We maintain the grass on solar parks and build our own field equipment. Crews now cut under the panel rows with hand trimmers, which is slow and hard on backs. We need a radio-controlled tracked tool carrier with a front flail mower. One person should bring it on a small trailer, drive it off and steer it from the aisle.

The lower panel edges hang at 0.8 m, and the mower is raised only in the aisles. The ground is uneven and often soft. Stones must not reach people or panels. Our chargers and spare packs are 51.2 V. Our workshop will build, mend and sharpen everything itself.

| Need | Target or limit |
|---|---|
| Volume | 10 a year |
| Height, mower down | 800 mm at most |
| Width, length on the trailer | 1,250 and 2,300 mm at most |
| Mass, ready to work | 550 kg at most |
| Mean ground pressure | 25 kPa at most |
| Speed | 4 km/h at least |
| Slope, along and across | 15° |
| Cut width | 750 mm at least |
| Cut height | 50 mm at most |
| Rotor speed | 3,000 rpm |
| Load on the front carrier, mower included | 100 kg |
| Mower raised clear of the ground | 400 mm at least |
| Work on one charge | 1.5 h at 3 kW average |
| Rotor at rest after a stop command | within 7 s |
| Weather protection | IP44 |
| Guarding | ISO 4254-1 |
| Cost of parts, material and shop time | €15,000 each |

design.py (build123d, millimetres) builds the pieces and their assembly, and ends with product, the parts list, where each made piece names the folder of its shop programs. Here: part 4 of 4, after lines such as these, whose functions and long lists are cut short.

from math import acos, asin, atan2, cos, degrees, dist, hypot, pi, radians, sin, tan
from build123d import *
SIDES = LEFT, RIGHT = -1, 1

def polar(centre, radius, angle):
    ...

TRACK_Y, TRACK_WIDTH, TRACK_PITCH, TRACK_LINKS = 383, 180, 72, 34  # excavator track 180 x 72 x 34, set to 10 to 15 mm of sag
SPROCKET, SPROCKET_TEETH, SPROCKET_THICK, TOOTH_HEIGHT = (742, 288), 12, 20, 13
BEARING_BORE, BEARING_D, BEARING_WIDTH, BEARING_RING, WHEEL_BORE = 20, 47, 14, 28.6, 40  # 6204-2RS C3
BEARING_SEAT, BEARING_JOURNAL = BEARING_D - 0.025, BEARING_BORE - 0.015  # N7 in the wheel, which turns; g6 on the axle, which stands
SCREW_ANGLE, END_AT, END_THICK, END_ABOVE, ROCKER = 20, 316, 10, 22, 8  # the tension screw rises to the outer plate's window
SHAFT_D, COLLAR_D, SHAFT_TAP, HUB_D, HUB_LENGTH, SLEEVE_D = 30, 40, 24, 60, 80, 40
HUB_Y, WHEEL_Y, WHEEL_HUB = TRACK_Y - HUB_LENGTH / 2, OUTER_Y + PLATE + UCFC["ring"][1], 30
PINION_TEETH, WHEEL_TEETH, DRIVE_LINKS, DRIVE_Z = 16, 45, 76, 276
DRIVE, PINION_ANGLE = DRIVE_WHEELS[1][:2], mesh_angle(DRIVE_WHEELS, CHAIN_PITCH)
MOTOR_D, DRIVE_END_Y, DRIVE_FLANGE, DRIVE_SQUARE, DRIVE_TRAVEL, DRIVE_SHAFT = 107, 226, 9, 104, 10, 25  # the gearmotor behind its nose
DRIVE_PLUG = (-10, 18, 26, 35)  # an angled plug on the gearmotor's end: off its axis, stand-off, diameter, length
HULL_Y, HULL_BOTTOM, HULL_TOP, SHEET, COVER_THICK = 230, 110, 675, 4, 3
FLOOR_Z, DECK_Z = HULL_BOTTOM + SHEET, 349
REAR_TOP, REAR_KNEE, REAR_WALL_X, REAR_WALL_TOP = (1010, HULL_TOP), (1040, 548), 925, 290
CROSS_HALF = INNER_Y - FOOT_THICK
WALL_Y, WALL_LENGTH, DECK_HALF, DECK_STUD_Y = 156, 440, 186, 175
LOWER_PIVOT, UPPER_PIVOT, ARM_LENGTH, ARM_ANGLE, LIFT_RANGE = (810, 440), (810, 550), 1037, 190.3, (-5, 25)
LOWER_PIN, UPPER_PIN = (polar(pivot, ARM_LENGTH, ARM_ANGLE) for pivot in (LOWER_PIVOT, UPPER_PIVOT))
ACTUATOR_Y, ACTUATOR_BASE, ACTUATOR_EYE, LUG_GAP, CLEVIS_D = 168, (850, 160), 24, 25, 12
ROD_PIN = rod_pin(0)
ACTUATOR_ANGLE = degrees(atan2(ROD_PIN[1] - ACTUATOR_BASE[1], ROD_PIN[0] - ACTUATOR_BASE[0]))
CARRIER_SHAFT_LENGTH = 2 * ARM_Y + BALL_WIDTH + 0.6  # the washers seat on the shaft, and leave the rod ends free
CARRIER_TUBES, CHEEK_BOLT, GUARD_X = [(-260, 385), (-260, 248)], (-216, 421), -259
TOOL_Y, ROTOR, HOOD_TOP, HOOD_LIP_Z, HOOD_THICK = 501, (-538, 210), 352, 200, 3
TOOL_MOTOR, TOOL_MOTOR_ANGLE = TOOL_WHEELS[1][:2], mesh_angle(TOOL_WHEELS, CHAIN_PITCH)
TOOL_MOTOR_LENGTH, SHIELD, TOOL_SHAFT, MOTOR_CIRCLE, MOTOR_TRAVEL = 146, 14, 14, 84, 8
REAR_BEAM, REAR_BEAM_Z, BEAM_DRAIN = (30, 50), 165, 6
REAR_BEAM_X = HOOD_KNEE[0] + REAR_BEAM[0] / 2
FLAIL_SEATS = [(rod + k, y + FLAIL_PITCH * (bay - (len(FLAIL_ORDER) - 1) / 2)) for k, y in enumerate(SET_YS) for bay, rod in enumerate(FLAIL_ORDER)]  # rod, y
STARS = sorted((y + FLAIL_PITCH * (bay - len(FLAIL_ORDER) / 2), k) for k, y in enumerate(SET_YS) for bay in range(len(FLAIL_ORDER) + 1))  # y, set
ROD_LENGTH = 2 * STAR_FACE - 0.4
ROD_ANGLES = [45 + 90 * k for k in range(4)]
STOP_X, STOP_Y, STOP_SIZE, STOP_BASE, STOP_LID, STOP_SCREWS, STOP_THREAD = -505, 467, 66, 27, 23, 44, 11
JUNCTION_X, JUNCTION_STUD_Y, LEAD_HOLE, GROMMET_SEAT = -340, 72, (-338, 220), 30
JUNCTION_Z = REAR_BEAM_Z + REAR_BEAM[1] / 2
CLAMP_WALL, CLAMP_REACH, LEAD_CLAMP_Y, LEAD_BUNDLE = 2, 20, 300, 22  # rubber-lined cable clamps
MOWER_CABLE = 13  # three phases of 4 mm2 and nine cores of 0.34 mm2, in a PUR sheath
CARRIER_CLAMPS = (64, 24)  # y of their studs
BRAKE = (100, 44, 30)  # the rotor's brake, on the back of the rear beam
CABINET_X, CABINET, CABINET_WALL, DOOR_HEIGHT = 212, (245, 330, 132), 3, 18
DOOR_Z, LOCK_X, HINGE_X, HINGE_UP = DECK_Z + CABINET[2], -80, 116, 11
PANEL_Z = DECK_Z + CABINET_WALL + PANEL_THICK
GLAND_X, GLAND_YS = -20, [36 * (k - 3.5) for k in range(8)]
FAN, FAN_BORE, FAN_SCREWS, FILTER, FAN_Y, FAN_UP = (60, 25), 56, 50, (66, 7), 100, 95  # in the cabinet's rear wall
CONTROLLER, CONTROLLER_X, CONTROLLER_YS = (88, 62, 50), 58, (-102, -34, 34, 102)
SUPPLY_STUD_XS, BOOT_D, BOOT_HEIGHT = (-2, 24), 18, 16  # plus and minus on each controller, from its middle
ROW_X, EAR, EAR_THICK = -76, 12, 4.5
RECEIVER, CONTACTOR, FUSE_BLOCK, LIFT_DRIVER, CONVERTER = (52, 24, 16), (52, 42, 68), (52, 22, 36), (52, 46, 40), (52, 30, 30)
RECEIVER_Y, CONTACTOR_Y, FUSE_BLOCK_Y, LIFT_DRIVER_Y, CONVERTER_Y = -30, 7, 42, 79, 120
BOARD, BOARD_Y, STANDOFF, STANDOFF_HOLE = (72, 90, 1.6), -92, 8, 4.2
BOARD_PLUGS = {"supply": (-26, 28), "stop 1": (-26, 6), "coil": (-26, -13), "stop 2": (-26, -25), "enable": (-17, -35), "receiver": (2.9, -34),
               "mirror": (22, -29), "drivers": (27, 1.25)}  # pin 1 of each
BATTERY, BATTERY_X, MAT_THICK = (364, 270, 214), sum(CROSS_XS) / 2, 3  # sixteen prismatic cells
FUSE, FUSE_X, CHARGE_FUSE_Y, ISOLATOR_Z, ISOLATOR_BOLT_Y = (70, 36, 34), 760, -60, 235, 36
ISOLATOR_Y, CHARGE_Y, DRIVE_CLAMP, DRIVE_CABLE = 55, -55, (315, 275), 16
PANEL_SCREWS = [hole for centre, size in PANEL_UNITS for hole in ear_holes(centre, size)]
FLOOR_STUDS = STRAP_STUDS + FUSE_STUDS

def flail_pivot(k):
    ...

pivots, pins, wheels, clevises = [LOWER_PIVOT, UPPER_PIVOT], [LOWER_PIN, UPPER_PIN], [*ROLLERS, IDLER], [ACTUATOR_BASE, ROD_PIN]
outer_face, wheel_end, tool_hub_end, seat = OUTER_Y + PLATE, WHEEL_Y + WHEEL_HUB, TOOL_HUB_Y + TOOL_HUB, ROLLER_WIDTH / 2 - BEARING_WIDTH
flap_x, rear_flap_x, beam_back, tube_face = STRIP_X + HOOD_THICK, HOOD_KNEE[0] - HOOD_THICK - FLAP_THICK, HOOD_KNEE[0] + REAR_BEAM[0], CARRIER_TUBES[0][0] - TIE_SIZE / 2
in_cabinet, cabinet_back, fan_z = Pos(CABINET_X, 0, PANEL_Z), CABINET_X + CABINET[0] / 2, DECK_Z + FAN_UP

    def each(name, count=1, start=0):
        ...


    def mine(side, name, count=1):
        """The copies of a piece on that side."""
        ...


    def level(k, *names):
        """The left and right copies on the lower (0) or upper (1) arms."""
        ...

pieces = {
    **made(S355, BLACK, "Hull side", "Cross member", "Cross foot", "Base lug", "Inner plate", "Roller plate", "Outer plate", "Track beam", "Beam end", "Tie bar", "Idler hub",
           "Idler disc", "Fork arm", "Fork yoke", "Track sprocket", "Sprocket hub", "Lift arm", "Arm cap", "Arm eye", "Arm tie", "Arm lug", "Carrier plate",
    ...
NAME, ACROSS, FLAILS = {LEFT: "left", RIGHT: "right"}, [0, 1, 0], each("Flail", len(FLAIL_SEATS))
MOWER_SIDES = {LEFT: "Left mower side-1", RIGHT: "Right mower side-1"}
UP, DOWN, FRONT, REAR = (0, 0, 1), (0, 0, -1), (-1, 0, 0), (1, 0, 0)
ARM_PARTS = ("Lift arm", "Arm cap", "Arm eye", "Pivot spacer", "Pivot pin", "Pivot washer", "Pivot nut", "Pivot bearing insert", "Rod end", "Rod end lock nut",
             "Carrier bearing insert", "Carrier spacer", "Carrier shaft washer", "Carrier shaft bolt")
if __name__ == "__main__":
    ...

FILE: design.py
    CARRIED = {"Carrier plate": 2, "Left cheek": 1, "Right cheek": 1, "Carrier tube": 2, "Guard bar": 1, "Cheek spacer": 2, "Cheek bolt": 2, "Cheek nut": 2,
               "Carrier bearing housing": 4, "Carrier bearing screw": 8, "Carrier bearing nut": 8, "Hitch shim": 4, "Hitch bolt": 4, "Hitch nut": 4,
               "Hood": 1, "Left mower side": 1, "Right mower side": 1, "Access plug": 1, "Forward arm plate": 2,
               "Forward arm top": 2, "Hood rib": 2, "Hood brace": 2, "Hood stay": 1, "Bridge plate": 1, "Rear beam": 1, "Front strip": 1, "Strip washer": 12, "Strip screw": 12, "Strip nut": 12, "Flap": 1, "Flap bar": 2,
               "Flap screw": 24, "Skid plate": 2, "Skid sole": 2, "Skid washer": 6, "Skid bolt": 6, "Skid nut": 6, "Rotor bearing housing": 2, "Rotor bearing bolt": 8,
               "Rotor bearing nut": 8, "Mower motor front shield": 2, "Mower motor": 2, "Mower motor rear shield": 2, "Motor disc": 2, "Motor screw": 8, "Mower chain": 2,
               "Stop box": 2, "Stop box lid": 2, "Emergency stop button": 2, "Stop lid screw": 8, "Stop box screw": 4, "Junction box": 1,
               "Beam stud": 4, "Beam nut": 4, "Mower cable clamp": 2, "Grommet": 2, "Service plug": 1, "Rear flap": 1, "Stay cap": 2, "Jack lug": 2, "Jack screw": 2, "Jack nut": 4,
               "Rotor brake": 1, "Brake stud": 2, "Brake nut": 2, "Carrier stud": 2, "Carrier cable clamp": 2, "Carrier clamp nut": 2,
               "Mower guard": 2, "Mower guard rim": 2, "Mower guard post": 8, "Mower guard screw": 8}
    SPINNING = {"Rotor tube": 1, "Rotor star": len(STARS), "Balance weight": 4, "Rotor hub": 2, "Rotor stub": 2, "Rotor spring pin": 2, "Flail rod": 4, "Flail rod washer": 8, "Flail rod bolt": 8, "Rotor bearing insert": 2,
                "Rotor key": 2, "Rotor sprocket": 2, "Rotor washer": 2, "Rotor bolt": 2}

    def point(at, y=0):
        return [at[0], y, at[1]]

    def hinge(name, on, at, y=0, moves=None, **more):
        return {"name": name, "type": "hinge", "on": on, "moves": moves or name, "at": point(at, y), "axis": ACROSS, **more}

    def welds(piece, *others):
        return [[piece, other, "weld"] for other in others]  # MIG fillets; studs are shot on

    def clinched(sheet, *studs):
        return [[copy, sheet, "press"] for copy in studs]  # self-clinching: the sheet flows into a groove that isn't drawn

    def put(copies, way=None, travel=40, **more):
        return {"put": [copies] if isinstance(copies, str) else copies, **({"from": list(way), "travel": travel} if way else {}), **more}

    def sides(name, count=1, travel=40, way=1):
        """From outside on each side, or with way = -1 from the middle."""
        return [put(mine(s, name, count), (0, way * s, 0), travel) for s in SIDES]

    def group(name, steps, way=None, travel=40, **more):
        return [{"group": name, "steps": steps}, put("@" + name, way, travel, **more)]

    bodies = {
        "frame": ["Hull floor-1"],
        "lower arms": [*level(0, *ARM_PARTS), "Arm tie-1", *each("Arm lug", 4), *level(1, "Clevis pin", "Clevis clip"), "Carrier shaft-1"],
        "upper arms": [*level(1, *ARM_PARTS), "Upper tie-1", "Carrier shaft-2"],
        "carrier": [copy for name, count in CARRIED.items() for copy in each(name, count)],
        "rotor": [copy for name, count in SPINNING.items() for copy in each(name, count)],
        **{copy.lower(): [copy] for copy in FLAILS},
        "door": ["Cabinet door-1"],
        "lock": ["Cabinet lock-1"],
    }
    joints = [
        hinge("lift", "frame", LOWER_PIVOT, moves="lower arms", range=list(LIFT_RANGE)),
        hinge("upper arms", "frame", UPPER_PIVOT),
        hinge("carrier", "lower arms", LOWER_PIN),
        hinge("rotor", "carrier", ROTOR),
        *[hinge(copy.lower(), "rotor", flail_pivot(k)[::2], flail_pivot(k)[1], slack=True) for k, copy in enumerate(FLAILS)],
        hinge("door", "frame", (CABINET_X + HINGE_X, DOOR_Z + HINGE_UP), range=[0, 105], after={"lock": 90}, holds_by="hand"),
        {"name": "lock", "type": "hinge", "on": "door", "moves": "lock", "at": [CABINET_X + LOCK_X, 0, DOOR_Z], "axis": UP, "range": [0, 90]},
    ]
    loops = [{"between": ["upper arms", "carrier"], "at": point(UPPER_PIN), "axis": ACROSS}]
    stops = [{"joint": "door", "at": 0, "between": ["Cabinet door-1", "Cabinet-1"]}]
    couples, drives = [], []
    joins = [
        *welds("Hull floor-1", *each("Hull side", 2), *each("Deck wall", 2), "Bulkhead-1", *each("Base lug", 4)),
        *welds("Bulkhead-1", *each("Deck wall", 2)),
        *welds("Cross member-1", *each("Hull side", 2), *each("Deck wall", 2), *level(0, "Cross foot")),
        *welds("Cross member-2", *each("Hull side", 2), *level(1, "Cross foot")),
        *[weld for k in range(1, 5) for weld in welds(f"Lift arm-{k}", f"Arm cap-{k}", f"Arm eye-{k}")],
        *welds("Arm tie-1", *level(0, "Lift arm"), *each("Arm lug", 4)),
        *welds("Upper tie-1", *level(1, "Lift arm")),
        *welds("Carrier tube-1", *each("Carrier stud", 2)),
        *welds("Housing cover-1", "Housing nut-1", "Housing nut-4"),
        *welds("Rear panel-1", *each("Housing nut", 2, 1), *each("Housing nut", 2, 4)),
        *welds("Hood stay-1", *each("Stay cap", 2)),
        *[[f"Foot dowel-{k}", f"Cross foot-{k}", "press"] for k in range(1, 5)],  # drawn as squeezed
        *welds("Carrier plate-1", *each("Carrier tube", 2), "Left cheek-1", "Guard bar-1"),
        *welds("Carrier plate-2", *each("Carrier tube", 2), "Right cheek-1", "Guard bar-1"),
        *welds("Hood-1", *MOWER_SIDES.values(), *each("Forward arm plate", 2), *each("Hood rib", 2), "Rear beam-1", "Hood stay-1"),
        *welds("Bridge plate-1", *each("Hood rib", 2)),
        *welds("Rear beam-1", *MOWER_SIDES.values(), *each("Beam stud", 4), *each("Brake stud", 2)),
        *welds("Rotor tube-1", *each("Rotor star", len(STARS)), *each("Rotor hub", 2), *each("Balance weight", 4)),
        *[[f"Rotor spring pin-{k}", f"Rotor stub-{k}", "press"] for k in (1, 2)],  # drawn as squeezed in stub, hub and tube
        ["Battery mat-1", "Hull floor-1", "glue"],  # contact adhesive
        ["Strap pad-1", "Battery strap-1", "glue"],
        *clinched("Mounting plate-1", *each("Standoff", 4)),
        *clinched("Hull floor-1", *each("Floor stud", len(FLOOR_STUDS))),
        *clinched("Deck-1", *each("Cover stud", 2), *each("Cabinet stud", 4)),
        *[join for s in SIDES for join in clinched(*mine(s, "Deck wall"), *mine(s, "Deck stud", 3), *mine(s, "Wall stud"))],
        *[[copy, "Cabinet-1", "press"] for copy in each("Hinge pin", 2)],  # they bite by their grooves
        ["Transmitter-1", "Housing cover-1", "rests"],
    ]
    deck_walls = [step for s in SIDES for step in group(f"{NAME[s]} deck wall", [put(mine(s, "Deck wall")), put(mine(s, "Deck stud", 3), DOWN, 25), put(mine(s, "Wall stud"), (0, -s, 0), 25)], UP)]
    order = group("hull", [put("Hull floor-1"), put(each("Floor stud", len(FLOOR_STUDS)), DOWN, 25), *deck_walls, put("Bulkhead-1", UP, 240), put(each("Base lug", 4), UP), *sides("Hull side"),
                           put(each("Cross member", 2), (0, -1, 0), 2 * CROSS_HALF), *sides("Cross foot", 2)])
    order += sides("Foot dowel", 2, 20)
    downhill = point(polar((0, 0), -1, SCREW_ANGLE))
    uphill = [-v for v in downhill]

    for s in SIDES:
        name, out, inside = NAME[s], (0, s, 0), (0, -s, 0)

        def one(piece):
            return mine(s, piece)[0]

        inner_rings, outer_rings, axles = mine(s, "Wheel bearing 2RS inner ring", 10), mine(s, "Wheel bearing 2RS outer ring", 10), mine(s, "Axle", 5)
        housings, inserts, nuts = (mine(s, "Shaft bearing " + part, count) for part, count in (("housing", 2), ("insert", 2), ("nut", 8)))
        spacers, keys, hub_keys = mine(s, "Axle spacer", 10), mine(s, "Chain wheel key", 2), mine(s, "Sprocket key", 2)
        shells, discs = [*mine(s, "Roller", 4), one("Idler hub")], mine(s, "Idler disc", 2)
        wheel_names = [*(f"{name} roller {k + 1}" for k in range(4)), f"{name} idler"]
        bodies |= {wheel: [shells[k], *outer_rings[2 * k:2 * k + 2], *(discs if k == 4 else [])] for k, wheel in enumerate(wheel_names)}
        bodies |= {
            f"{name} drive": [*map(one, ("Gearmotor shaft", "Drive pinion", "Pinion washer", "Pinion bolt"))],
            f"{name} sprocket": [*map(one, ("Track sprocket", "Sprocket hub", "Sprocket shaft", "Shaft sleeve", "Chain wheel",
                                            "Chain wheel washer", "Chain wheel bolt")), *keys, *hub_keys, *inserts],
            f"{name} actuator": [one("Actuator")],
            f"{name} actuator rod": [one("Actuator rod")],
            f"{name} mower motor": [*map(one, ("Mower motor shaft", "Motor sprocket", "Motor sprocket washer", "Motor sprocket bolt"))],
        }
        joints += [
            hinge(f"{name} drive", "frame", DRIVE, s * WHEEL_Y),
            hinge(f"{name} sprocket", "frame", SPROCKET, s * TRACK_Y),
            *[hinge(wheel, "frame", at, s * TRACK_Y) for wheel, at in zip(wheel_names, wheels)],
            hinge(f"{name} actuator", "frame", ACTUATOR_BASE, s * ACTUATOR_Y),
            {"name": f"{name} stroke", "type": "slide", "on": f"{name} actuator", "moves": f"{name} actuator rod", "at": point(ROD_PIN, s * ACTUATOR_Y),
             "axis": point(polar((0, 0), 1, ACTUATOR_ANGLE))},
            hinge(f"{name} mower motor", "carrier", TOOL_MOTOR, s * TOOL_Y),
        ]
        loops.append({"between": [f"{name} actuator rod", "lower arms"], "at": point(ROD_PIN, s * ACTUATOR_Y), "axis": ACROSS})
        couples += [
            {"follows": f"{name} sprocket", "drive": f"{name} drive", "between": [one("Chain wheel"), one("Drive pinion")], "belt": one("Drive chain")},
            *[{"follows": wheel, "drive": f"{name} sprocket", "between": [tread, one("Track sprocket")], "belt": one("Track")} for wheel, tread in zip(wheel_names, [*shells[:4], discs[0]])],
        ]
        drives += [  # a track drive gives 150 N m at its sprocket and 4.6 km/h; the flails' tips run at 41 m/s
            {"joint": f"{name} drive", "by": [one("Gearmotor"), one("Gearmotor shaft")], "rated": 54, "peak": 120, "speed": 1500, "brake": True},
            {"joint": f"{name} mower motor", "by": [one("Mower motor front shield"), one("Mower motor shaft")], "rated": 4.7, "peak": 11, "speed": 18000},
        ]
        joins += [
            *welds(one("Track beam"), one("Inner plate"), one("Roller plate"), one("Beam end")),
            *welds(one("Beam end"), one("Inner plate"), one("Roller plate")),
            *welds(one("Jack lug"), MOWER_SIDES[s]),
            *welds(MOWER_SIDES[s], *mine(s, "Mower guard post", 4)),
            *welds(one("Mower guard"), one("Mower guard rim")),
            *welds(one("Drive guard"), one("Drive guard rim")),
            *welds(one("Outer plate"), *mine(s, "Tie bar", 2), *mine(s, "Drive guard post", 3)),
            *welds(one("Idler hub"), *discs),
            *welds(one("Fork yoke"), *mine(s, "Fork arm", 2)),
            *welds(one("Sprocket hub"), one("Track sprocket")),
            *welds(one("Forward arm top"), MOWER_SIDES[s], one("Forward arm plate")),
            *welds(one("Hood brace"), one("Hood rib"), "Hood-1"),
            *welds(one("Skid plate"), one("Skid sole")),  # stitched, from both sides
            *[[ring, shells[k // 2], "press"] for k, ring in enumerate(outer_rings)],
        ]

        def wheel_steps(k):
            shell = [put(shells[k]), put(discs[0], inside), put(discs[1], out)] if k == 4 else [put(shells[k])]
            return [*shell, put(axles[k], out, 130), put([inner_rings[2 * k], outer_rings[2 * k]], inside), put([inner_rings[2 * k + 1], outer_rings[2 * k + 1]], out),
                    put(spacers[2 * k], inside), put(spacers[2 * k + 1], out)]

        order += group(f"{name} track frame", [
            put(one("Inner plate")), put(one("Track beam"), out), put(one("Beam end"), out), put(one("Roller plate"), out), put(one("Gearmotor nut plate"), UP, 150),
            put([one("Gearmotor"), one("Gearmotor shaft")], out, 280), put(mine(s, "Gearmotor bolt", 4), out),
            put([housings[0], inserts[0]], inside), put(mine(s, "Inner bearing bolt", 4), inside), put(nuts[:4], out, 20),
            *group(f"{name} sprocket shaft", [put(one("Sprocket hub")), put(one("Track sprocket"), out),
                                              *group(f"{name} keyed shaft", [put(one("Sprocket shaft")), put(hub_keys[0], REAR, 20), put(hub_keys[1], FRONT, 20)], inside, 200)],
                   path=[[0, s * 42, 0], [250, 0, 0]]),
            put(one("Shaft sleeve"), out, 120),
            *[step for k in range(4) for step in group(wheel_names[k], wheel_steps(k), DOWN, 120)],
            put(mine(s, "Inner axle bolt", 4), inside), put(mine(s, "Axle shim", 4), DOWN), put(mine(s, "Outer axle bolt", 3), out),
            *group(f"{name} tensioner", [put(one("Fork yoke")), put(mine(s, "Fork arm", 2), downhill), put(one("Tension screw"), downhill, 220), put(mine(s, "Tension nut", 2)[0], uphill, 200),
                                         put(one("Tension lock nut"), uphill, 80), put(mine(s, "Tension nut", 2)[1], uphill, 70), put(one("Spherical washer"), uphill, 60)], downhill, 420),
            *group(wheel_names[4], wheel_steps(4), downhill, 200),
            *[put(mine(s, piece, 2)[k], way) for piece in ("Slide bush", "Idler bolt") for k, way in enumerate((inside, out))],
        ], out, 150)
        order += [
            put(mine(s, "Foot bolt", 8), inside, 180),
            put(one("Track"), in_place="wound"),  # endless: it is levered over the wheels from the side, with the idler drawn back
            put(one("Plate spacer"), out),
            *group(f"{name} outer plate", [put(one("Outer plate")), put(mine(s, "Tie bar", 2), inside), put(mine(s, "Drive guard post", 3), out, 85), put([housings[1], inserts[1]], out),
                                           put(mine(s, "Outer bearing bolt", 4), out), put(nuts[4:], inside, 20)], out, 160),
            put(one("Rear axle bolt"), out, 50), put(mine(s, "Tie bolt", 2), path=[[0, -s * 220, 0], [0, 0, 450]]),
            put(keys, out), put(one("Chain wheel"), out), put(one("Chain wheel washer"), out), put(one("Chain wheel bolt"), out),
            put(one("Drive pinion"), out), put(one("Pinion washer"), out), put(one("Pinion bolt"), out), put(one("Drive chain"), in_place="opened"),
            *group(f"{name} drive guard", [put(one("Drive guard")), put(one("Drive guard rim"), inside, 85)], out, 90), put(mine(s, "Drive guard screw", 3), out),
        ]

    couples += [{"follows": "rotor", "drive": "left mower motor", "between": ["Rotor sprocket-1", "Motor sprocket-1"], "belt": "Mower chain-1"},
                {"follows": "right mower motor", "drive": "rotor", "between": ["Motor sprocket-2", "Rotor sprocket-2"], "belt": "Mower chain-2"}]
    drives.append({"joint": "lift", "by": ["Actuator-1", "Actuator rod-1"], "rated": 1990, "peak": 2400, "speed": 4.5, "brake": True})

    ahead = point(polar((0, 0), 1, ARM_ANGLE))

    def arm_steps(copies, *tie):
        """Two arms with their cross tube: welded, then the rod ends."""
        numbers = [int(copy.rpartition("-")[2]) for copy in copies]
        return [put(copies), *tie, put([f"Arm cap-{k}" for k in numbers], ahead), *[put(f"Arm eye-{k}", (0, -1 if k < 3 else 1, 0), 45) for k in numbers],
                *[step for k in numbers for step in group(f"rod end {k}", [put(f"Rod end-{k}"), put(f"Rod end lock nut-{k}", [-v for v in ahead], 45)], ahead, 45)]]

    order += [
        *[put(mine(s, piece), path=[[0, s * 32, 0], [0, 0, 450]]) for piece in ("Drive cable clamp", "Wall nut") for s in SIDES],
        put("Battery mat-1", UP, 600), put("Battery-1", UP, 600), *group("strap", [put("Battery strap-1"), put("Strap pad-1", DOWN, 240)], UP, 600), put(each("Strap nut", 4), UP, 20),
        put(["Main fuse-1", "Charge fuse-1"], UP, 600), put(each("Fuse nut", 4), UP, 20),
        put(["Isolator switch-1", "Charging socket-1"], FRONT, 60), put(each("Rear wall screw", 4), REAR, 30), put(each("Rear wall nut", 4), FRONT, 20),
        *[put([f"Pivot bearing housing-{k}", f"Pivot bearing insert-{k}"], (0, -1 if k < 3 else 1, 0), 35) for k in range(1, 5)],
        *sides("Pivot bearing bolt", 8, way=-1), *sides("Pivot bearing nut", 8, 15), *sides("Pivot spacer", 2, way=-1),
        *[put([f"Actuator-{k}", f"Actuator rod-{k}"], UP, 600) for k in (1, 2)],
        *[put(f"Clevis pin-{k}", path=[[0, -s * 60, 0], [0, 0, 600]]) for s, k in zip(SIDES, (1, 3))], put(level(0, "Clevis clip"), UP, 20),
        *group("lower arms", arm_steps(level(0, "Lift arm"), put("Arm tie-1", UP), put(each("Arm lug", 4), point(polar((0, 0), 1, ARM_ANGLE + 90)))), UP, 400),
        *[put(f"Clevis pin-{k}", (0, -s, 0), 50) for s, k in zip(SIDES, (2, 4))], put(level(1, "Clevis clip"), DOWN, 20),
        *group("deck", [put("Deck-1"), put([*each("Cover stud", 2), *each("Cabinet stud", 4)], DOWN, 30), put("Edge protector-1", UP, 12)], UP, 400), put(each("Deck nut", 6), UP, 20),
        put("Heat bridge-1", UP),
        *group("cabinet", [put("Cabinet-1"), put([*each("Cable gland", 4), *each("Motor cable gland", 4)], DOWN, 20), put([*each("Gland nut", 4), *each("Motor gland nut", 4)], UP, 150),
                           *group("mounting plate", [put("Mounting plate-1"), put(each("Standoff", 4), DOWN, 20), put("Control board-1", UP), put(each("Board screw", 4), UP, 15),
                                                     put([*each("Motor controller", 4), "Radio receiver-1", "Contactor-1", "Fuse block-1", "Lift driver-1", "Converter-1"], UP),
                                                     put(each("Unit screw", len(PANEL_SCREWS)), UP, 15)], path=[[0, 0, 10], [2.5, 0, 0], [0, 0, 150]])], UP, 250),

        put(each("Cabinet nut", 4), UP, 20), put(each("Fan", 2), UP, 80), put(each("Fan filter", 2), REAR, 20), put(each("Fan screw", 8), REAR, 25),
        put(["Cabinet door-1", "Cabinet lock-1"], path=[[5, 0, 0], [0, 0, 60]]), *sides("Hinge pin", 1, 35),
        *group("upper arms", arm_steps(level(1, "Lift arm"), put("Upper tie-1", UP, 60)), UP, 300),
        *sides("Pivot pin", 2, 115), *sides("Pivot washer", 2, way=-1), *sides("Pivot nut", 2, way=-1),
        *group("carrier", [put("Carrier plate-1"), put(each("Carrier tube", 2), ACROSS), put("Carrier plate-2", ACROSS), put("Guard bar-1", UP, 80),
                           put(each("Carrier stud", 2), FRONT), put(each("Carrier cable clamp", 2), FRONT), put(each("Carrier clamp nut", 2), FRONT),
                           put("Left cheek-1", (0, -1, 0)), put("Right cheek-1", ACROSS), put(each("Cheek spacer", 2), UP, 60), *sides("Cheek bolt", 1, 70), *sides("Cheek nut", way=-1),
                           *[put([f"Carrier bearing housing-{k}", f"Carrier bearing insert-{k}"], (0, -1 if k < 3 else 1, 0)) for k in range(1, 5)],
                           *sides("Carrier bearing screw", 4), *sides("Carrier bearing nut", 4, 15, -1)], FRONT, 120),
        put(each("Carrier spacer", 4), FRONT), put(each("Carrier shaft", 2), (0, -1, 0), CARRIER_SHAFT_LENGTH + 10), *sides("Carrier shaft washer", 2), *sides("Carrier shaft bolt", 2, 25),
        *group("rear panel", [put("Rear panel-1"), *[put(mine(s, "Housing nut", 3)[1:], (0, -s, 0)) for s in SIDES]], REAR, 80), *sides("Rear panel bolt", 2),
        *group("housing cover", [put("Housing cover-1"), *[put(mine(s, "Housing nut", 3)[0], (0, -s, 0)) for s in SIDES]], UP, 350), put(each("Cover nut", 2), UP, 15), *sides("Cover bolt"),
        *group("mower", [
            put("Hood-1"), *group("rear beam", [put("Rear beam-1"), put(each("Beam stud", 4), UP), put(each("Brake stud", 2), REAR)], REAR), put(each("Hood rib", 2), REAR, 380), *sides("Hood brace"),
            put("Hood stay-1", ACROSS, 780), *sides("Stay cap"), *[put(MOWER_SIDES[s], (0, s, 0)) for s in SIDES], put(each("Jack lug", 2), UP, 60), *sides("Mower guard post", 4, 50),
            put("Bridge plate-1", UP), put(each("Forward arm plate", 2), UP, 200), put(each("Forward arm top", 2), UP),
            *[put([*mine(s, "Stop box"), *mine(s, "Stop box lid"), *mine(s, "Emergency stop button")], UP) for s in SIDES],
            put(each("Stop box screw", 4), DOWN, 300), put(each("Stop lid screw", 8), UP, 15),
            *[put([*mine(s, "Rotor bearing housing"), *mine(s, "Rotor bearing insert")], DOWN, 200) for s in SIDES], *sides("Rotor bearing bolt", 4),
            *[put(mine(s, "Rotor bearing nut", 4), path=[[0, -s * 40, 0], [0, 0, -200]]) for s in SIDES],
            *group("rotor", [put("Rotor tube-1"), *sides("Rotor star", len(STARS) // 2, 470), *sides("Rotor hub", 1, 70),
                             *[put([copy for copy, (rod, _) in zip(FLAILS, FLAIL_SEATS) if rod == k], point(polar((0, 0), 1, angle))) for k, angle in enumerate(ROD_ANGLES)],
                             put(each("Flail rod", 4), ACROSS, ROD_LENGTH + 70), *sides("Flail rod washer", 4), *sides("Flail rod bolt", 4),
                             put(level(0, "Balance weight"), UP, 120), put(level(1, "Balance weight"), DOWN, 120)], DOWN, 300),
            *sides("Rotor stub", 1, 130), put(each("Rotor spring pin", 2), path=[[-105, 0, 0], [0, 0, -200]]),
            *[put(mine(s, "Rotor key"), path=[[12, 0, 0], [0, s * 45, 0]]) for s in SIDES], *sides("Rotor sprocket"), *sides("Rotor washer"), *sides("Rotor bolt"),
            *[put([*mine(s, "Mower motor front shield"), *mine(s, "Mower motor"), *mine(s, "Mower motor rear shield"), *mine(s, "Mower motor shaft")], (0, -s, 0)) for s in SIDES],
            *sides("Motor disc"), *sides("Motor screw", 4), *sides("Motor sprocket"), *sides("Motor sprocket washer"), *sides("Motor sprocket bolt"), put(each("Mower chain", 2), in_place="opened"),
            *[step for s in SIDES for step in group(f"{NAME[s]} jack screw", [put(mine(s, "Jack screw")), *[put(copy, REAR) for copy in mine(s, "Jack nut", 2)]], UP, 60)],
            *[step for s in SIDES for step in group(f"{NAME[s]} skid", [put(mine(s, "Skid plate")), put(mine(s, "Skid sole"), DOWN)], (0, s, 0), 60)],
            *sides("Skid washer", 3), *sides("Skid bolt", 3), *sides("Skid nut", 3, 20, -1),
            *[step for s in SIDES for step in group(f"{NAME[s]} mower guard", [put(mine(s, "Mower guard")), put(mine(s, "Mower guard rim"), (0, -s, 0))], (0, s, 0), 60)],
            *sides("Mower guard screw", 4),
            put("Front strip-1", FRONT, 60), put(each("Strip washer", 12), UP, 25), put(each("Strip screw", 12), UP, 25), put(each("Strip nut", 12), DOWN, 15),
            put(["Flap-1", "Rear flap-1"], DOWN, 120), put(each("Flap bar", 2), DOWN, 120), put(each("Flap screw", 12), FRONT, 25), put(each("Flap screw", 12, 12), REAR, 25),
            put("Rotor brake-1", REAR), put(each("Brake nut", 2), REAR, 20),
            put("Access plug-1", ACROSS, 12), *sides("Grommet", 1, 12, -1),
            put(["Junction box-1", *each("Mower cable clamp", 2)], path=[[0, 0, 14], [80, 0, 0]]), put(each("Beam nut", 4), path=[[0, 0, 30], [80, 0, 0]]),
        ], FRONT, 100),
        put(level(0, "Hitch shim"), UP, 120), put(level(1, "Hitch shim"), path=[[32, 0, 0], [0, 0, -200]]),
        *[put(mine(s, name, 2)[k], path=[[0, way * s, 0], *away]) for name, way, lower in (("Hitch bolt", 32, [[18, 0, 0], [0, 0, -200]]), ("Hitch nut", -21, [[35, 0, 0], [0, 0, 200]]))
          for s in SIDES for k, away in enumerate(([[0, 0, 200]], lower))],
        put("Service plug-1", UP, 100), put("Transmitter-1", UP),
    ]

    def cable(d, *points, finish="black rubber"):
        """points: (body, x, y, z), with a direction after them where it is fixed."""
        places = [Vector(p[1:4]) for p in points]
        ways = [Vector(p[4]) if len(p) > 4 else places[min(k + 1, len(points) - 1)] - places[max(k - 1, 0)] for k, p in enumerate(points)]
        return {"d": d, "finish": finish, "through": [[p[0], list(p[1:4]), list(way.normalized())] for p, way in zip(points, ways)]}

    # Rails, and what hangs on them:
    # 51.2 V, 150 A rated, 310 A for 30 s: battery, 200 A fuse, isolator, 35 mm2 to the contactor; back by 35 mm2 from controller 2's minus stud. The lift driver and the converter share the controllers' minus.
    # 58.4 V, 30 A: charging socket, by 6 mm2 and the 40 A fuse to the main fuse and the battery's minus, so that it charges with the isolator off.
    # 51.2 V switched: contactor, by 35 mm2 to controller 3's plus stud and by 25 mm2 links from stud to stud,
    #   to controllers 1 and 4 (left and right gearmotor, 35 A, 80 A peak; one 16 mm cable each with 6 mm2 phases, Hall sensors and brake),
    #   controllers 2 and 3 (mower motors, 35 A, 70 A peak; 29 A rms a phase, by the arched cables and the junction box) and, by 2.5 mm2 and the 15 A fuse, the lift driver (two actuators, 5 A each, with their Hall pulses).
    # 12 V, 3 A: converter, fed ahead of the contactor by 2.5 mm2 and the 5 A fuse, to the control board, both fans (a twin lead each) and the service plug (cores of the right arched cable). 5 V, 0.1 A: the board's regulator, to its controller and the receiver.
    # Stop channel 1 breaks the plus: 12 V from the board through the first contact of both buttons (cores of the right arched cable) to the contactor's coil.
    # Stop channel 2 breaks the minus: the isolated enable inputs of all five drivers (a twin lead each) and the rotor brake's coil return through the second contact of both buttons (cores of the left arched cable).
    #   Either one stops every drive and lets both spring brakes close; a short between them trips the board's fuse, which drops both. The board opens both when the radio is lost,
    #   when they disagree, or when the contactor's mirror contact shows it welded, and starts again only from the transmitter with the sticks at rest.
    #   Without its coil the rotor brake loads both mower motors with its resistors, 22 N m at first: the rotor's 5 kJ are spent in under 5 s, with no supply.
    # Cooling: of the drivers' 200 W at full load, 4 W/K go through the heat bridge and the walls, and 6 W/K with the air that one fan blows in and the other draws out.
    # The arched cables are clamped to the carrier. As the mower rises their arches straighten, and a loop that hangs under the deck pays out the last 130 mm over the edge protector.
    F, C = "frame", "carrier"
    gland_x, face_x, row_x = CABINET_X + GLAND_X, CABINET_X + CONTROLLER_X - CONTROLLER[0] / 2, CABINET_X + ROW_X
    battery_x, terminal_z, row_end = BATTERY_X + BATTERY[0] / 2 + 18, FLOOR_Z + MAT_THICK + 160, CABINET_X + ROW_X + RECEIVER[0] / 2
    rear_x, clamp_x, clamp_z = REAR_WALL_X - SHEET - 55, REAR_BEAM_X + CLAMP_REACH, JUNCTION_Z + CLAMP_WALL + LEAD_BUNDLE / 2
    RED, controller_top, lead_y = "red plastic", PANEL_Z + CONTROLLER[2], TOOL_Y - TOOL_MOTOR_LENGTH + SHIELD + 6
    fuse_front, fuse_back, fuse_z, block_top, contactor_top = FUSE_X - FUSE[0] / 2, FUSE_X + FUSE[0] / 2, 136, PANEL_Z + FUSE_BLOCK[2], PANEL_Z + CONTACTOR[2]
    (plus_x, minus_x), boot_top, lug_z = (CABINET_X + CONTROLLER_X + x for x in SUPPLY_STUD_XS), controller_top + BOOT_HEIGHT, controller_top + BOOT_HEIGHT / 2
    plugs = {name: (F, row_x + x, BOARD_Y + y, PANEL_Z + STANDOFF + BOARD[2], DOWN) for name, (x, y) in BOARD_PLUGS.items()}
    loop = {s: [(F, face_x, s * 44, 396, FRONT), (F, gland_x, s * GLAND_YS[5], 355, DOWN), (F, gland_x, s * GLAND_YS[5], 305, DOWN),
                *[(F, x, s * y, z) for x, y, z in ((158, 62, 230), (138, 88, 160), (90, 126, 130), (32, 118, 142), (18, 66, 188), (44, 32, 254))]] for s in SIDES}
    clamped = [(C, tube_face - CLAMP_WALL - MOWER_CABLE / 2, y + CLAMP_REACH, CARRIER_TUBES[0][1], DOWN) for y in CARRIER_CLAMPS]
    cables = [
        cable(12, (F, battery_x, 60, terminal_z, REAR), (F, 680, 30, 225), (F, 680, 0, 170), (F, fuse_front, 0, fuse_z, REAR), finish=RED),
        cable(12, (F, fuse_back, 0, fuse_z, REAR), (F, 828, 20, 180, UP), (F, rear_x, ISOLATOR_Y - 10, ISOLATOR_Z, REAR), finish=RED),
        cable(6, (F, fuse_back, -12, fuse_z, REAR), (F, 822, (CHARGE_FUSE_Y - 12) / 2, fuse_z, (0, -1, 0)), (F, fuse_back, CHARGE_FUSE_Y, fuse_z, FRONT), finish=RED),
        cable(6, (F, fuse_front, CHARGE_FUSE_Y, fuse_z, FRONT), (F, 695, -56, 168, UP), (F, 760, -48, 222), (F, rear_x, CHARGE_Y + 10, ISOLATOR_Z, REAR), finish=RED),
        cable(6, (F, rear_x, CHARGE_Y - 10, ISOLATOR_Z, FRONT), (F, 740, -60, 255), (F, battery_x, -54, terminal_z + 6, FRONT)),
        cable(12, (F, rear_x, ISOLATOR_Y + 10, ISOLATOR_Z, FRONT), (F, 720, 110, 230), (F, 580, 146, 232, FRONT), (F, 260, 146, 232, FRONT), (F, 205, 118, 245), (F, gland_x, GLAND_YS[6], 312, UP),
              (F, gland_x, GLAND_YS[6], 375, UP), (F, 198, 62, 432), (F, 200, 28, 432), (F, row_end, CONTACTOR_Y + 10, 412, FRONT), finish=RED),
        cable(12, (F, battery_x, -60, terminal_z, REAR), (F, 655, -103, 262), (F, 610, -144, 240, FRONT), (F, 560, -146, 234, FRONT), (F, 260, -146, 232, FRONT), (F, 205, -118, 245),
              (F, gland_x, GLAND_YS[1], 312, UP), (F, gland_x, GLAND_YS[1], 372, UP), (F, 240, -72, lug_z + 4, (3, 1, 0)), (F, *polar((minus_x, CONTROLLER_YS[1]), BOOT_D / 2, 225), lug_z, (1, 1, 0))),
        cable(12, (F, row_end, CONTACTOR_Y - 10, 412, REAR), (F, face_x, 2, lug_z), (F, *polar((plus_x, CONTROLLER_YS[2]), BOOT_D / 2, 225), lug_z, (1, 1, 0)), finish=RED),
        cable(4, (F, row_x, CONVERTER_Y, PANEL_Z + CONVERTER[2], UP), (F, row_x - 10, 70, 438), (F, row_x - 10, -40, 438), plugs["supply"]),
        *[cable(4, (F, row_x + x, CONTACTOR_Y + 10, contactor_top, UP), (F, row_x + x, 30, contactor_top + 14, ACROSS), (F, row_x + x, FUSE_BLOCK_Y, block_top, DOWN), finish=RED) for x in (2, 14)],
        *[cable(4, (F, row_x + x, FUSE_BLOCK_Y, block_top, UP), (F, row_x + x, (FUSE_BLOCK_Y + y) / 2, 422, ACROSS), (F, row_x + x, y, PANEL_Z + size[2], DOWN), finish=RED)
          for x, y, size in ((-6, LIFT_DRIVER_Y, LIFT_DRIVER), (-18, CONVERTER_Y, CONVERTER))],
        *[cable(4, (F, minus_x, CONTROLLER_YS[-1] + BOOT_D / 2, lug_z, (-1, 1, 1)), (F, 230, y + 10, 462), (F, row_x + 20, y + 10, PANEL_Z + size[2], DOWN))
          for y, size in ((LIFT_DRIVER_Y, LIFT_DRIVER), (CONVERTER_Y, CONVERTER))],
        *[cable(3, (F, row_x + 8, CONVERTER_Y, PANEL_Z + CONVERTER[2], UP), (F, 200, y, 470), (F, cabinet_back - CABINET_WALL - FAN[1], s * FAN_Y, fan_z + FAN[0] / 2 - 1, REAR)) for s, y in ((LEFT, 20), (RIGHT, 108))],
        *[cable(4, (F, row_x + x, CONTACTOR_Y - 21, 410, (0, -1, 0)), (F, row_x + 1.4 * x, -75, 415), plugs[name]) for x, name in ((-10, "coil"), (14, "mirror"))],
        cable(4, (F, face_x, 56, 402, FRONT), (F, 180, 0, 446), (F, 130, -60, 420), plugs["stop 1"]),
        *[cable(4, (F, face_x, -56, z, FRONT), (F, 160, -62, z + 10), plugs[name]) for z, name in ((402, "stop 2"), (396, "enable"))],
        cable(3, (F, row_x + 14, CONVERTER_Y - 6, PANEL_Z + CONVERTER[2], UP), (F, 168, 82, 412), (F, 196, 58, 408), (F, face_x, 56, 396, REAR)),
        cable(3, (F, row_x + 12, RECEIVER_Y, PANEL_Z + RECEIVER[2], UP), (F, row_x + 8, -80, 402), plugs["receiver"]),
        *[cable(3, (F, x, y, controller_top, UP), (F, x - 33, (y + BOARD_Y) / 2, 458), plugs[name]) for x, name in ((238, "drivers"), (248, "enable")) for y in CONTROLLER_YS],
        *[cable(3, (F, row_x + x, LIFT_DRIVER_Y, PANEL_Z + LIFT_DRIVER[2], UP), (F, row_x + x + 4, -10, 455), plugs[name]) for x, name in ((20, "drivers"), (8, "enable"))],
        *[cable(10, (F, x, a, boot_top, UP), (F, x, (a + b) / 2, boot_top + 34, ACROSS), (F, x, b, boot_top, DOWN), finish=finish)
          for x, finish in ((plus_x, RED), (minus_x, "black rubber")) for a, b in zip(CONTROLLER_YS, CONTROLLER_YS[1:])],
        cable(MOWER_CABLE, *loop[RIGHT], (F, 58, 24, 325), (F, 28, 40, 372), (F, -62, 62, 408), (C, -128, 113, 397), (C, -147, 155, 438), (C, -139, 145, 508), (C, -171, 118, 538),
              (C, -213, 98, 520), (C, -238, 96, 455), (C, -279, 89, 422), clamped[0], (C, -314, 57, 328, (-1, -1, -1)), (C, JUNCTION_X, 30, JUNCTION_Z + 80, DOWN)),
        cable(MOWER_CABLE, *loop[LEFT], (F, 58, 0, 325), (F, 26, 20, 372), (F, -66, 42, 410), (C, -117, 84, 405), (C, -144, 113, 428), (C, -172, 116, 462), (C, -205, 99, 471),
              (C, -239, 76, 450), (C, -279, 56, 423), clamped[1], (C, -314, 7, 328, (-5, -7, -5)), (C, JUNCTION_X, -30, JUNCTION_Z + 80, DOWN)),
        cable(12, (C, JUNCTION_X + 20, -20, JUNCTION_Z + 30, REAR), (C, -288, -20, 195, DOWN), (C, beam_back + BRAKE[2], -20, REAR_BEAM_Z, FRONT)),
        cable(4, (C, JUNCTION_X + 20, 45, JUNCTION_Z + 35, REAR), (C, -298, 42, 290, UP), (C, -306, 40, 405, UP), finish=RED),
        cable(4, (C, clamp_x, -LEAD_CLAMP_Y - 10, clamp_z + 6, (-0.3, -0.3, 1)), (C, -380, -340, 315), (C, -376, -354, 368), (C, TOOL_MOTOR[0] - 22, -lead_y, TOOL_MOTOR[1] + 48, (0.4, 0, -1)), finish=RED),
        cable(4, (C, clamp_x, LEAD_CLAMP_Y + 10, clamp_z + 6, ACROSS), (C, -350, 355, 228), (C, TOOL_MOTOR[0] - 12, lead_y, TOOL_MOTOR[1] - 52, UP), finish=RED),
    ]
    for s in SIDES:
        drive_y, lift_y = s * GLAND_YS[7], s * GLAND_YS[4]
        lead_x, lead_z = polar(polar(ACTUATOR_BASE, 206, ACTUATOR_ANGLE), 60, ACTUATOR_ANGLE - 90)
        cables += [
            cable(DRIVE_CABLE, (F, face_x, s * 120, 396, FRONT), (F, gland_x, drive_y, 355, DOWN), (F, gland_x, drive_y, 312, DOWN), (F, 218, s * 152, 266),
                  (F, DRIVE_CLAMP[0] - 20, s * (WALL_Y + SHEET + CLAMP_WALL + DRIVE_CABLE / 2 + 1), DRIVE_CLAMP[1] - CLAMP_REACH, REAR),
                  (F, DRIVE_CLAMP[0] + 6, s * (WALL_Y + SHEET + CLAMP_WALL + DRIVE_CABLE / 2), DRIVE_CLAMP[1] - CLAMP_REACH, REAR),
                  (F, DRIVE[0] + DRIVE_PLUG[0] - DRIVE_PLUG[3], s * (DRIVE_END_Y - DRIVE_PLUG[1]), DRIVE[1], REAR)),
            cable(7, (F, row_end, LIFT_DRIVER_Y + s * 10, 385, REAR), (F, 184, (LIFT_DRIVER_Y + lift_y) / 2, 400), (F, gland_x, lift_y, 360, DOWN), (F, gland_x, lift_y, 280, DOWN), (F, 205, s * 90, 222),
                  (F, 260, s * 147, 218, REAR), (F, 560, s * 147, 216, REAR), (F, 640, s * 128, 222), (F, 668, s * 118, 300, UP), (F, 684, s * 130, 358),
                  (f"{NAME[s]} actuator", lead_x, s * ACTUATOR_Y, lead_z, point(polar((0, 0), -1, ACTUATOR_ANGLE)))),
            cable(MOWER_CABLE, (C, LEAD_HOLE[0] + 4.5, s * 60, LEAD_HOLE[1], (0, s, 0)), (C, LEAD_HOLE[0] + 4.5, s * 150, LEAD_HOLE[1], (0, s, 0)), (C, clamp_x + 4, s * LEAD_CLAMP_Y, clamp_z, (0, s, 0)),
                  (C, TOOL_MOTOR[0], s * lead_y, TOOL_MOTOR[1] - MOTOR_D / 2, UP)),
            cable(8, (C, LEAD_HOLE[0] - 7.5, s * 60, LEAD_HOLE[1], (0, s, 0)), (C, LEAD_HOLE[0] - 7.5, s * 150, LEAD_HOLE[1], (0, s, 0)), (C, clamp_x - 7, s * LEAD_CLAMP_Y, clamp_z, (0, s, 0)),
                  (C, -352, s * 342, 215), (C, -378, s * 358, 248), (C, -404, s * 372, 292), (C, -416, s * 398, 340), (C, -416, s * 445, 366),
                  (C, STOP_X + STOP_SIZE / 2 + 19, s * STOP_Y, HOOD_TOP + 15, FRONT)),
        ]

    def driven(distance):
        pinion = -360 * distance / (SPROCKET_TEETH * TRACK_PITCH) * WHEEL_TEETH / PINION_TEETH
        return {"roll": distance, "left drive": pinion, "right drive": pinion}

    product = {
        "name": "Tracked radio-controlled tool carrier robot with front flail mower",
        "yearly": 10,
        "pieces": pieces,
        "bodies": bodies,
        "joins": joins,
        "joints": joints,
        "stops": stops,
        "loops": loops,
        "couples": couples,
        "drives": drives,
        "rolls": {"along": FRONT, "wheels": []},
        "tools": [{"on": "Hood-1", "at": [ROTOR[0], 0, HOOD_TOP], "payload_kg": 17}],  # the carrier is rated for 100 kg, of which the mower takes 83
        "carries": [{"on": ["Hood-1"], "newtons": 170}],
        "tolerances": {name: {"general": "ISO 2768-mK", "features": [{"at": [BEARING_SEAT / 2, 0, k * (seat + BEARING_WIDTH / 2)], "size": "JS7", "ra": 1.6} for k in (-1, 1)]}
                       for name in ("Roller", "Idler hub")}
        | {"Axle": {"general": "ISO 2768-mK", "features": [{"at": [BEARING_JOURNAL / 2, 0, k * (seat + BEARING_WIDTH / 2)], "size": "js6", "ra": 0.8} for k in (-1, 1)]},
           "Sprocket hub": {"general": "ISO 2768-mK", "features": [{"at": [0, SHAFT_D / 2, HUB_LENGTH / 2], "size": "H7", "ra": 1.6}]},
           "together": [["Rotor hub", "Rotor stub"]]},
        "cables": cables,
        "order": order,
        "show": [{"move": {"lift": 22}, "seconds": 1.3}, {"move": driven(300), "seconds": 1.2, "steady": True},
                 {"move": {"lift": -1, "left mower motor": 1080}, "seconds": 1.3}, {"move": {**driven(900), "left mower motor": 3240}, "seconds": 2.4, "steady": True}],
        "spec": {"grams": 439000, "volts": 51.2, "watts": 3000, "run_hours": 1.5, "ip": 44, "use": "vehicle, outdoor", "rpm": 3000,
                 "loads": [{"joint": f"{NAME[s]} drive", "newton_metres": 120} for s in SIDES]},
    }
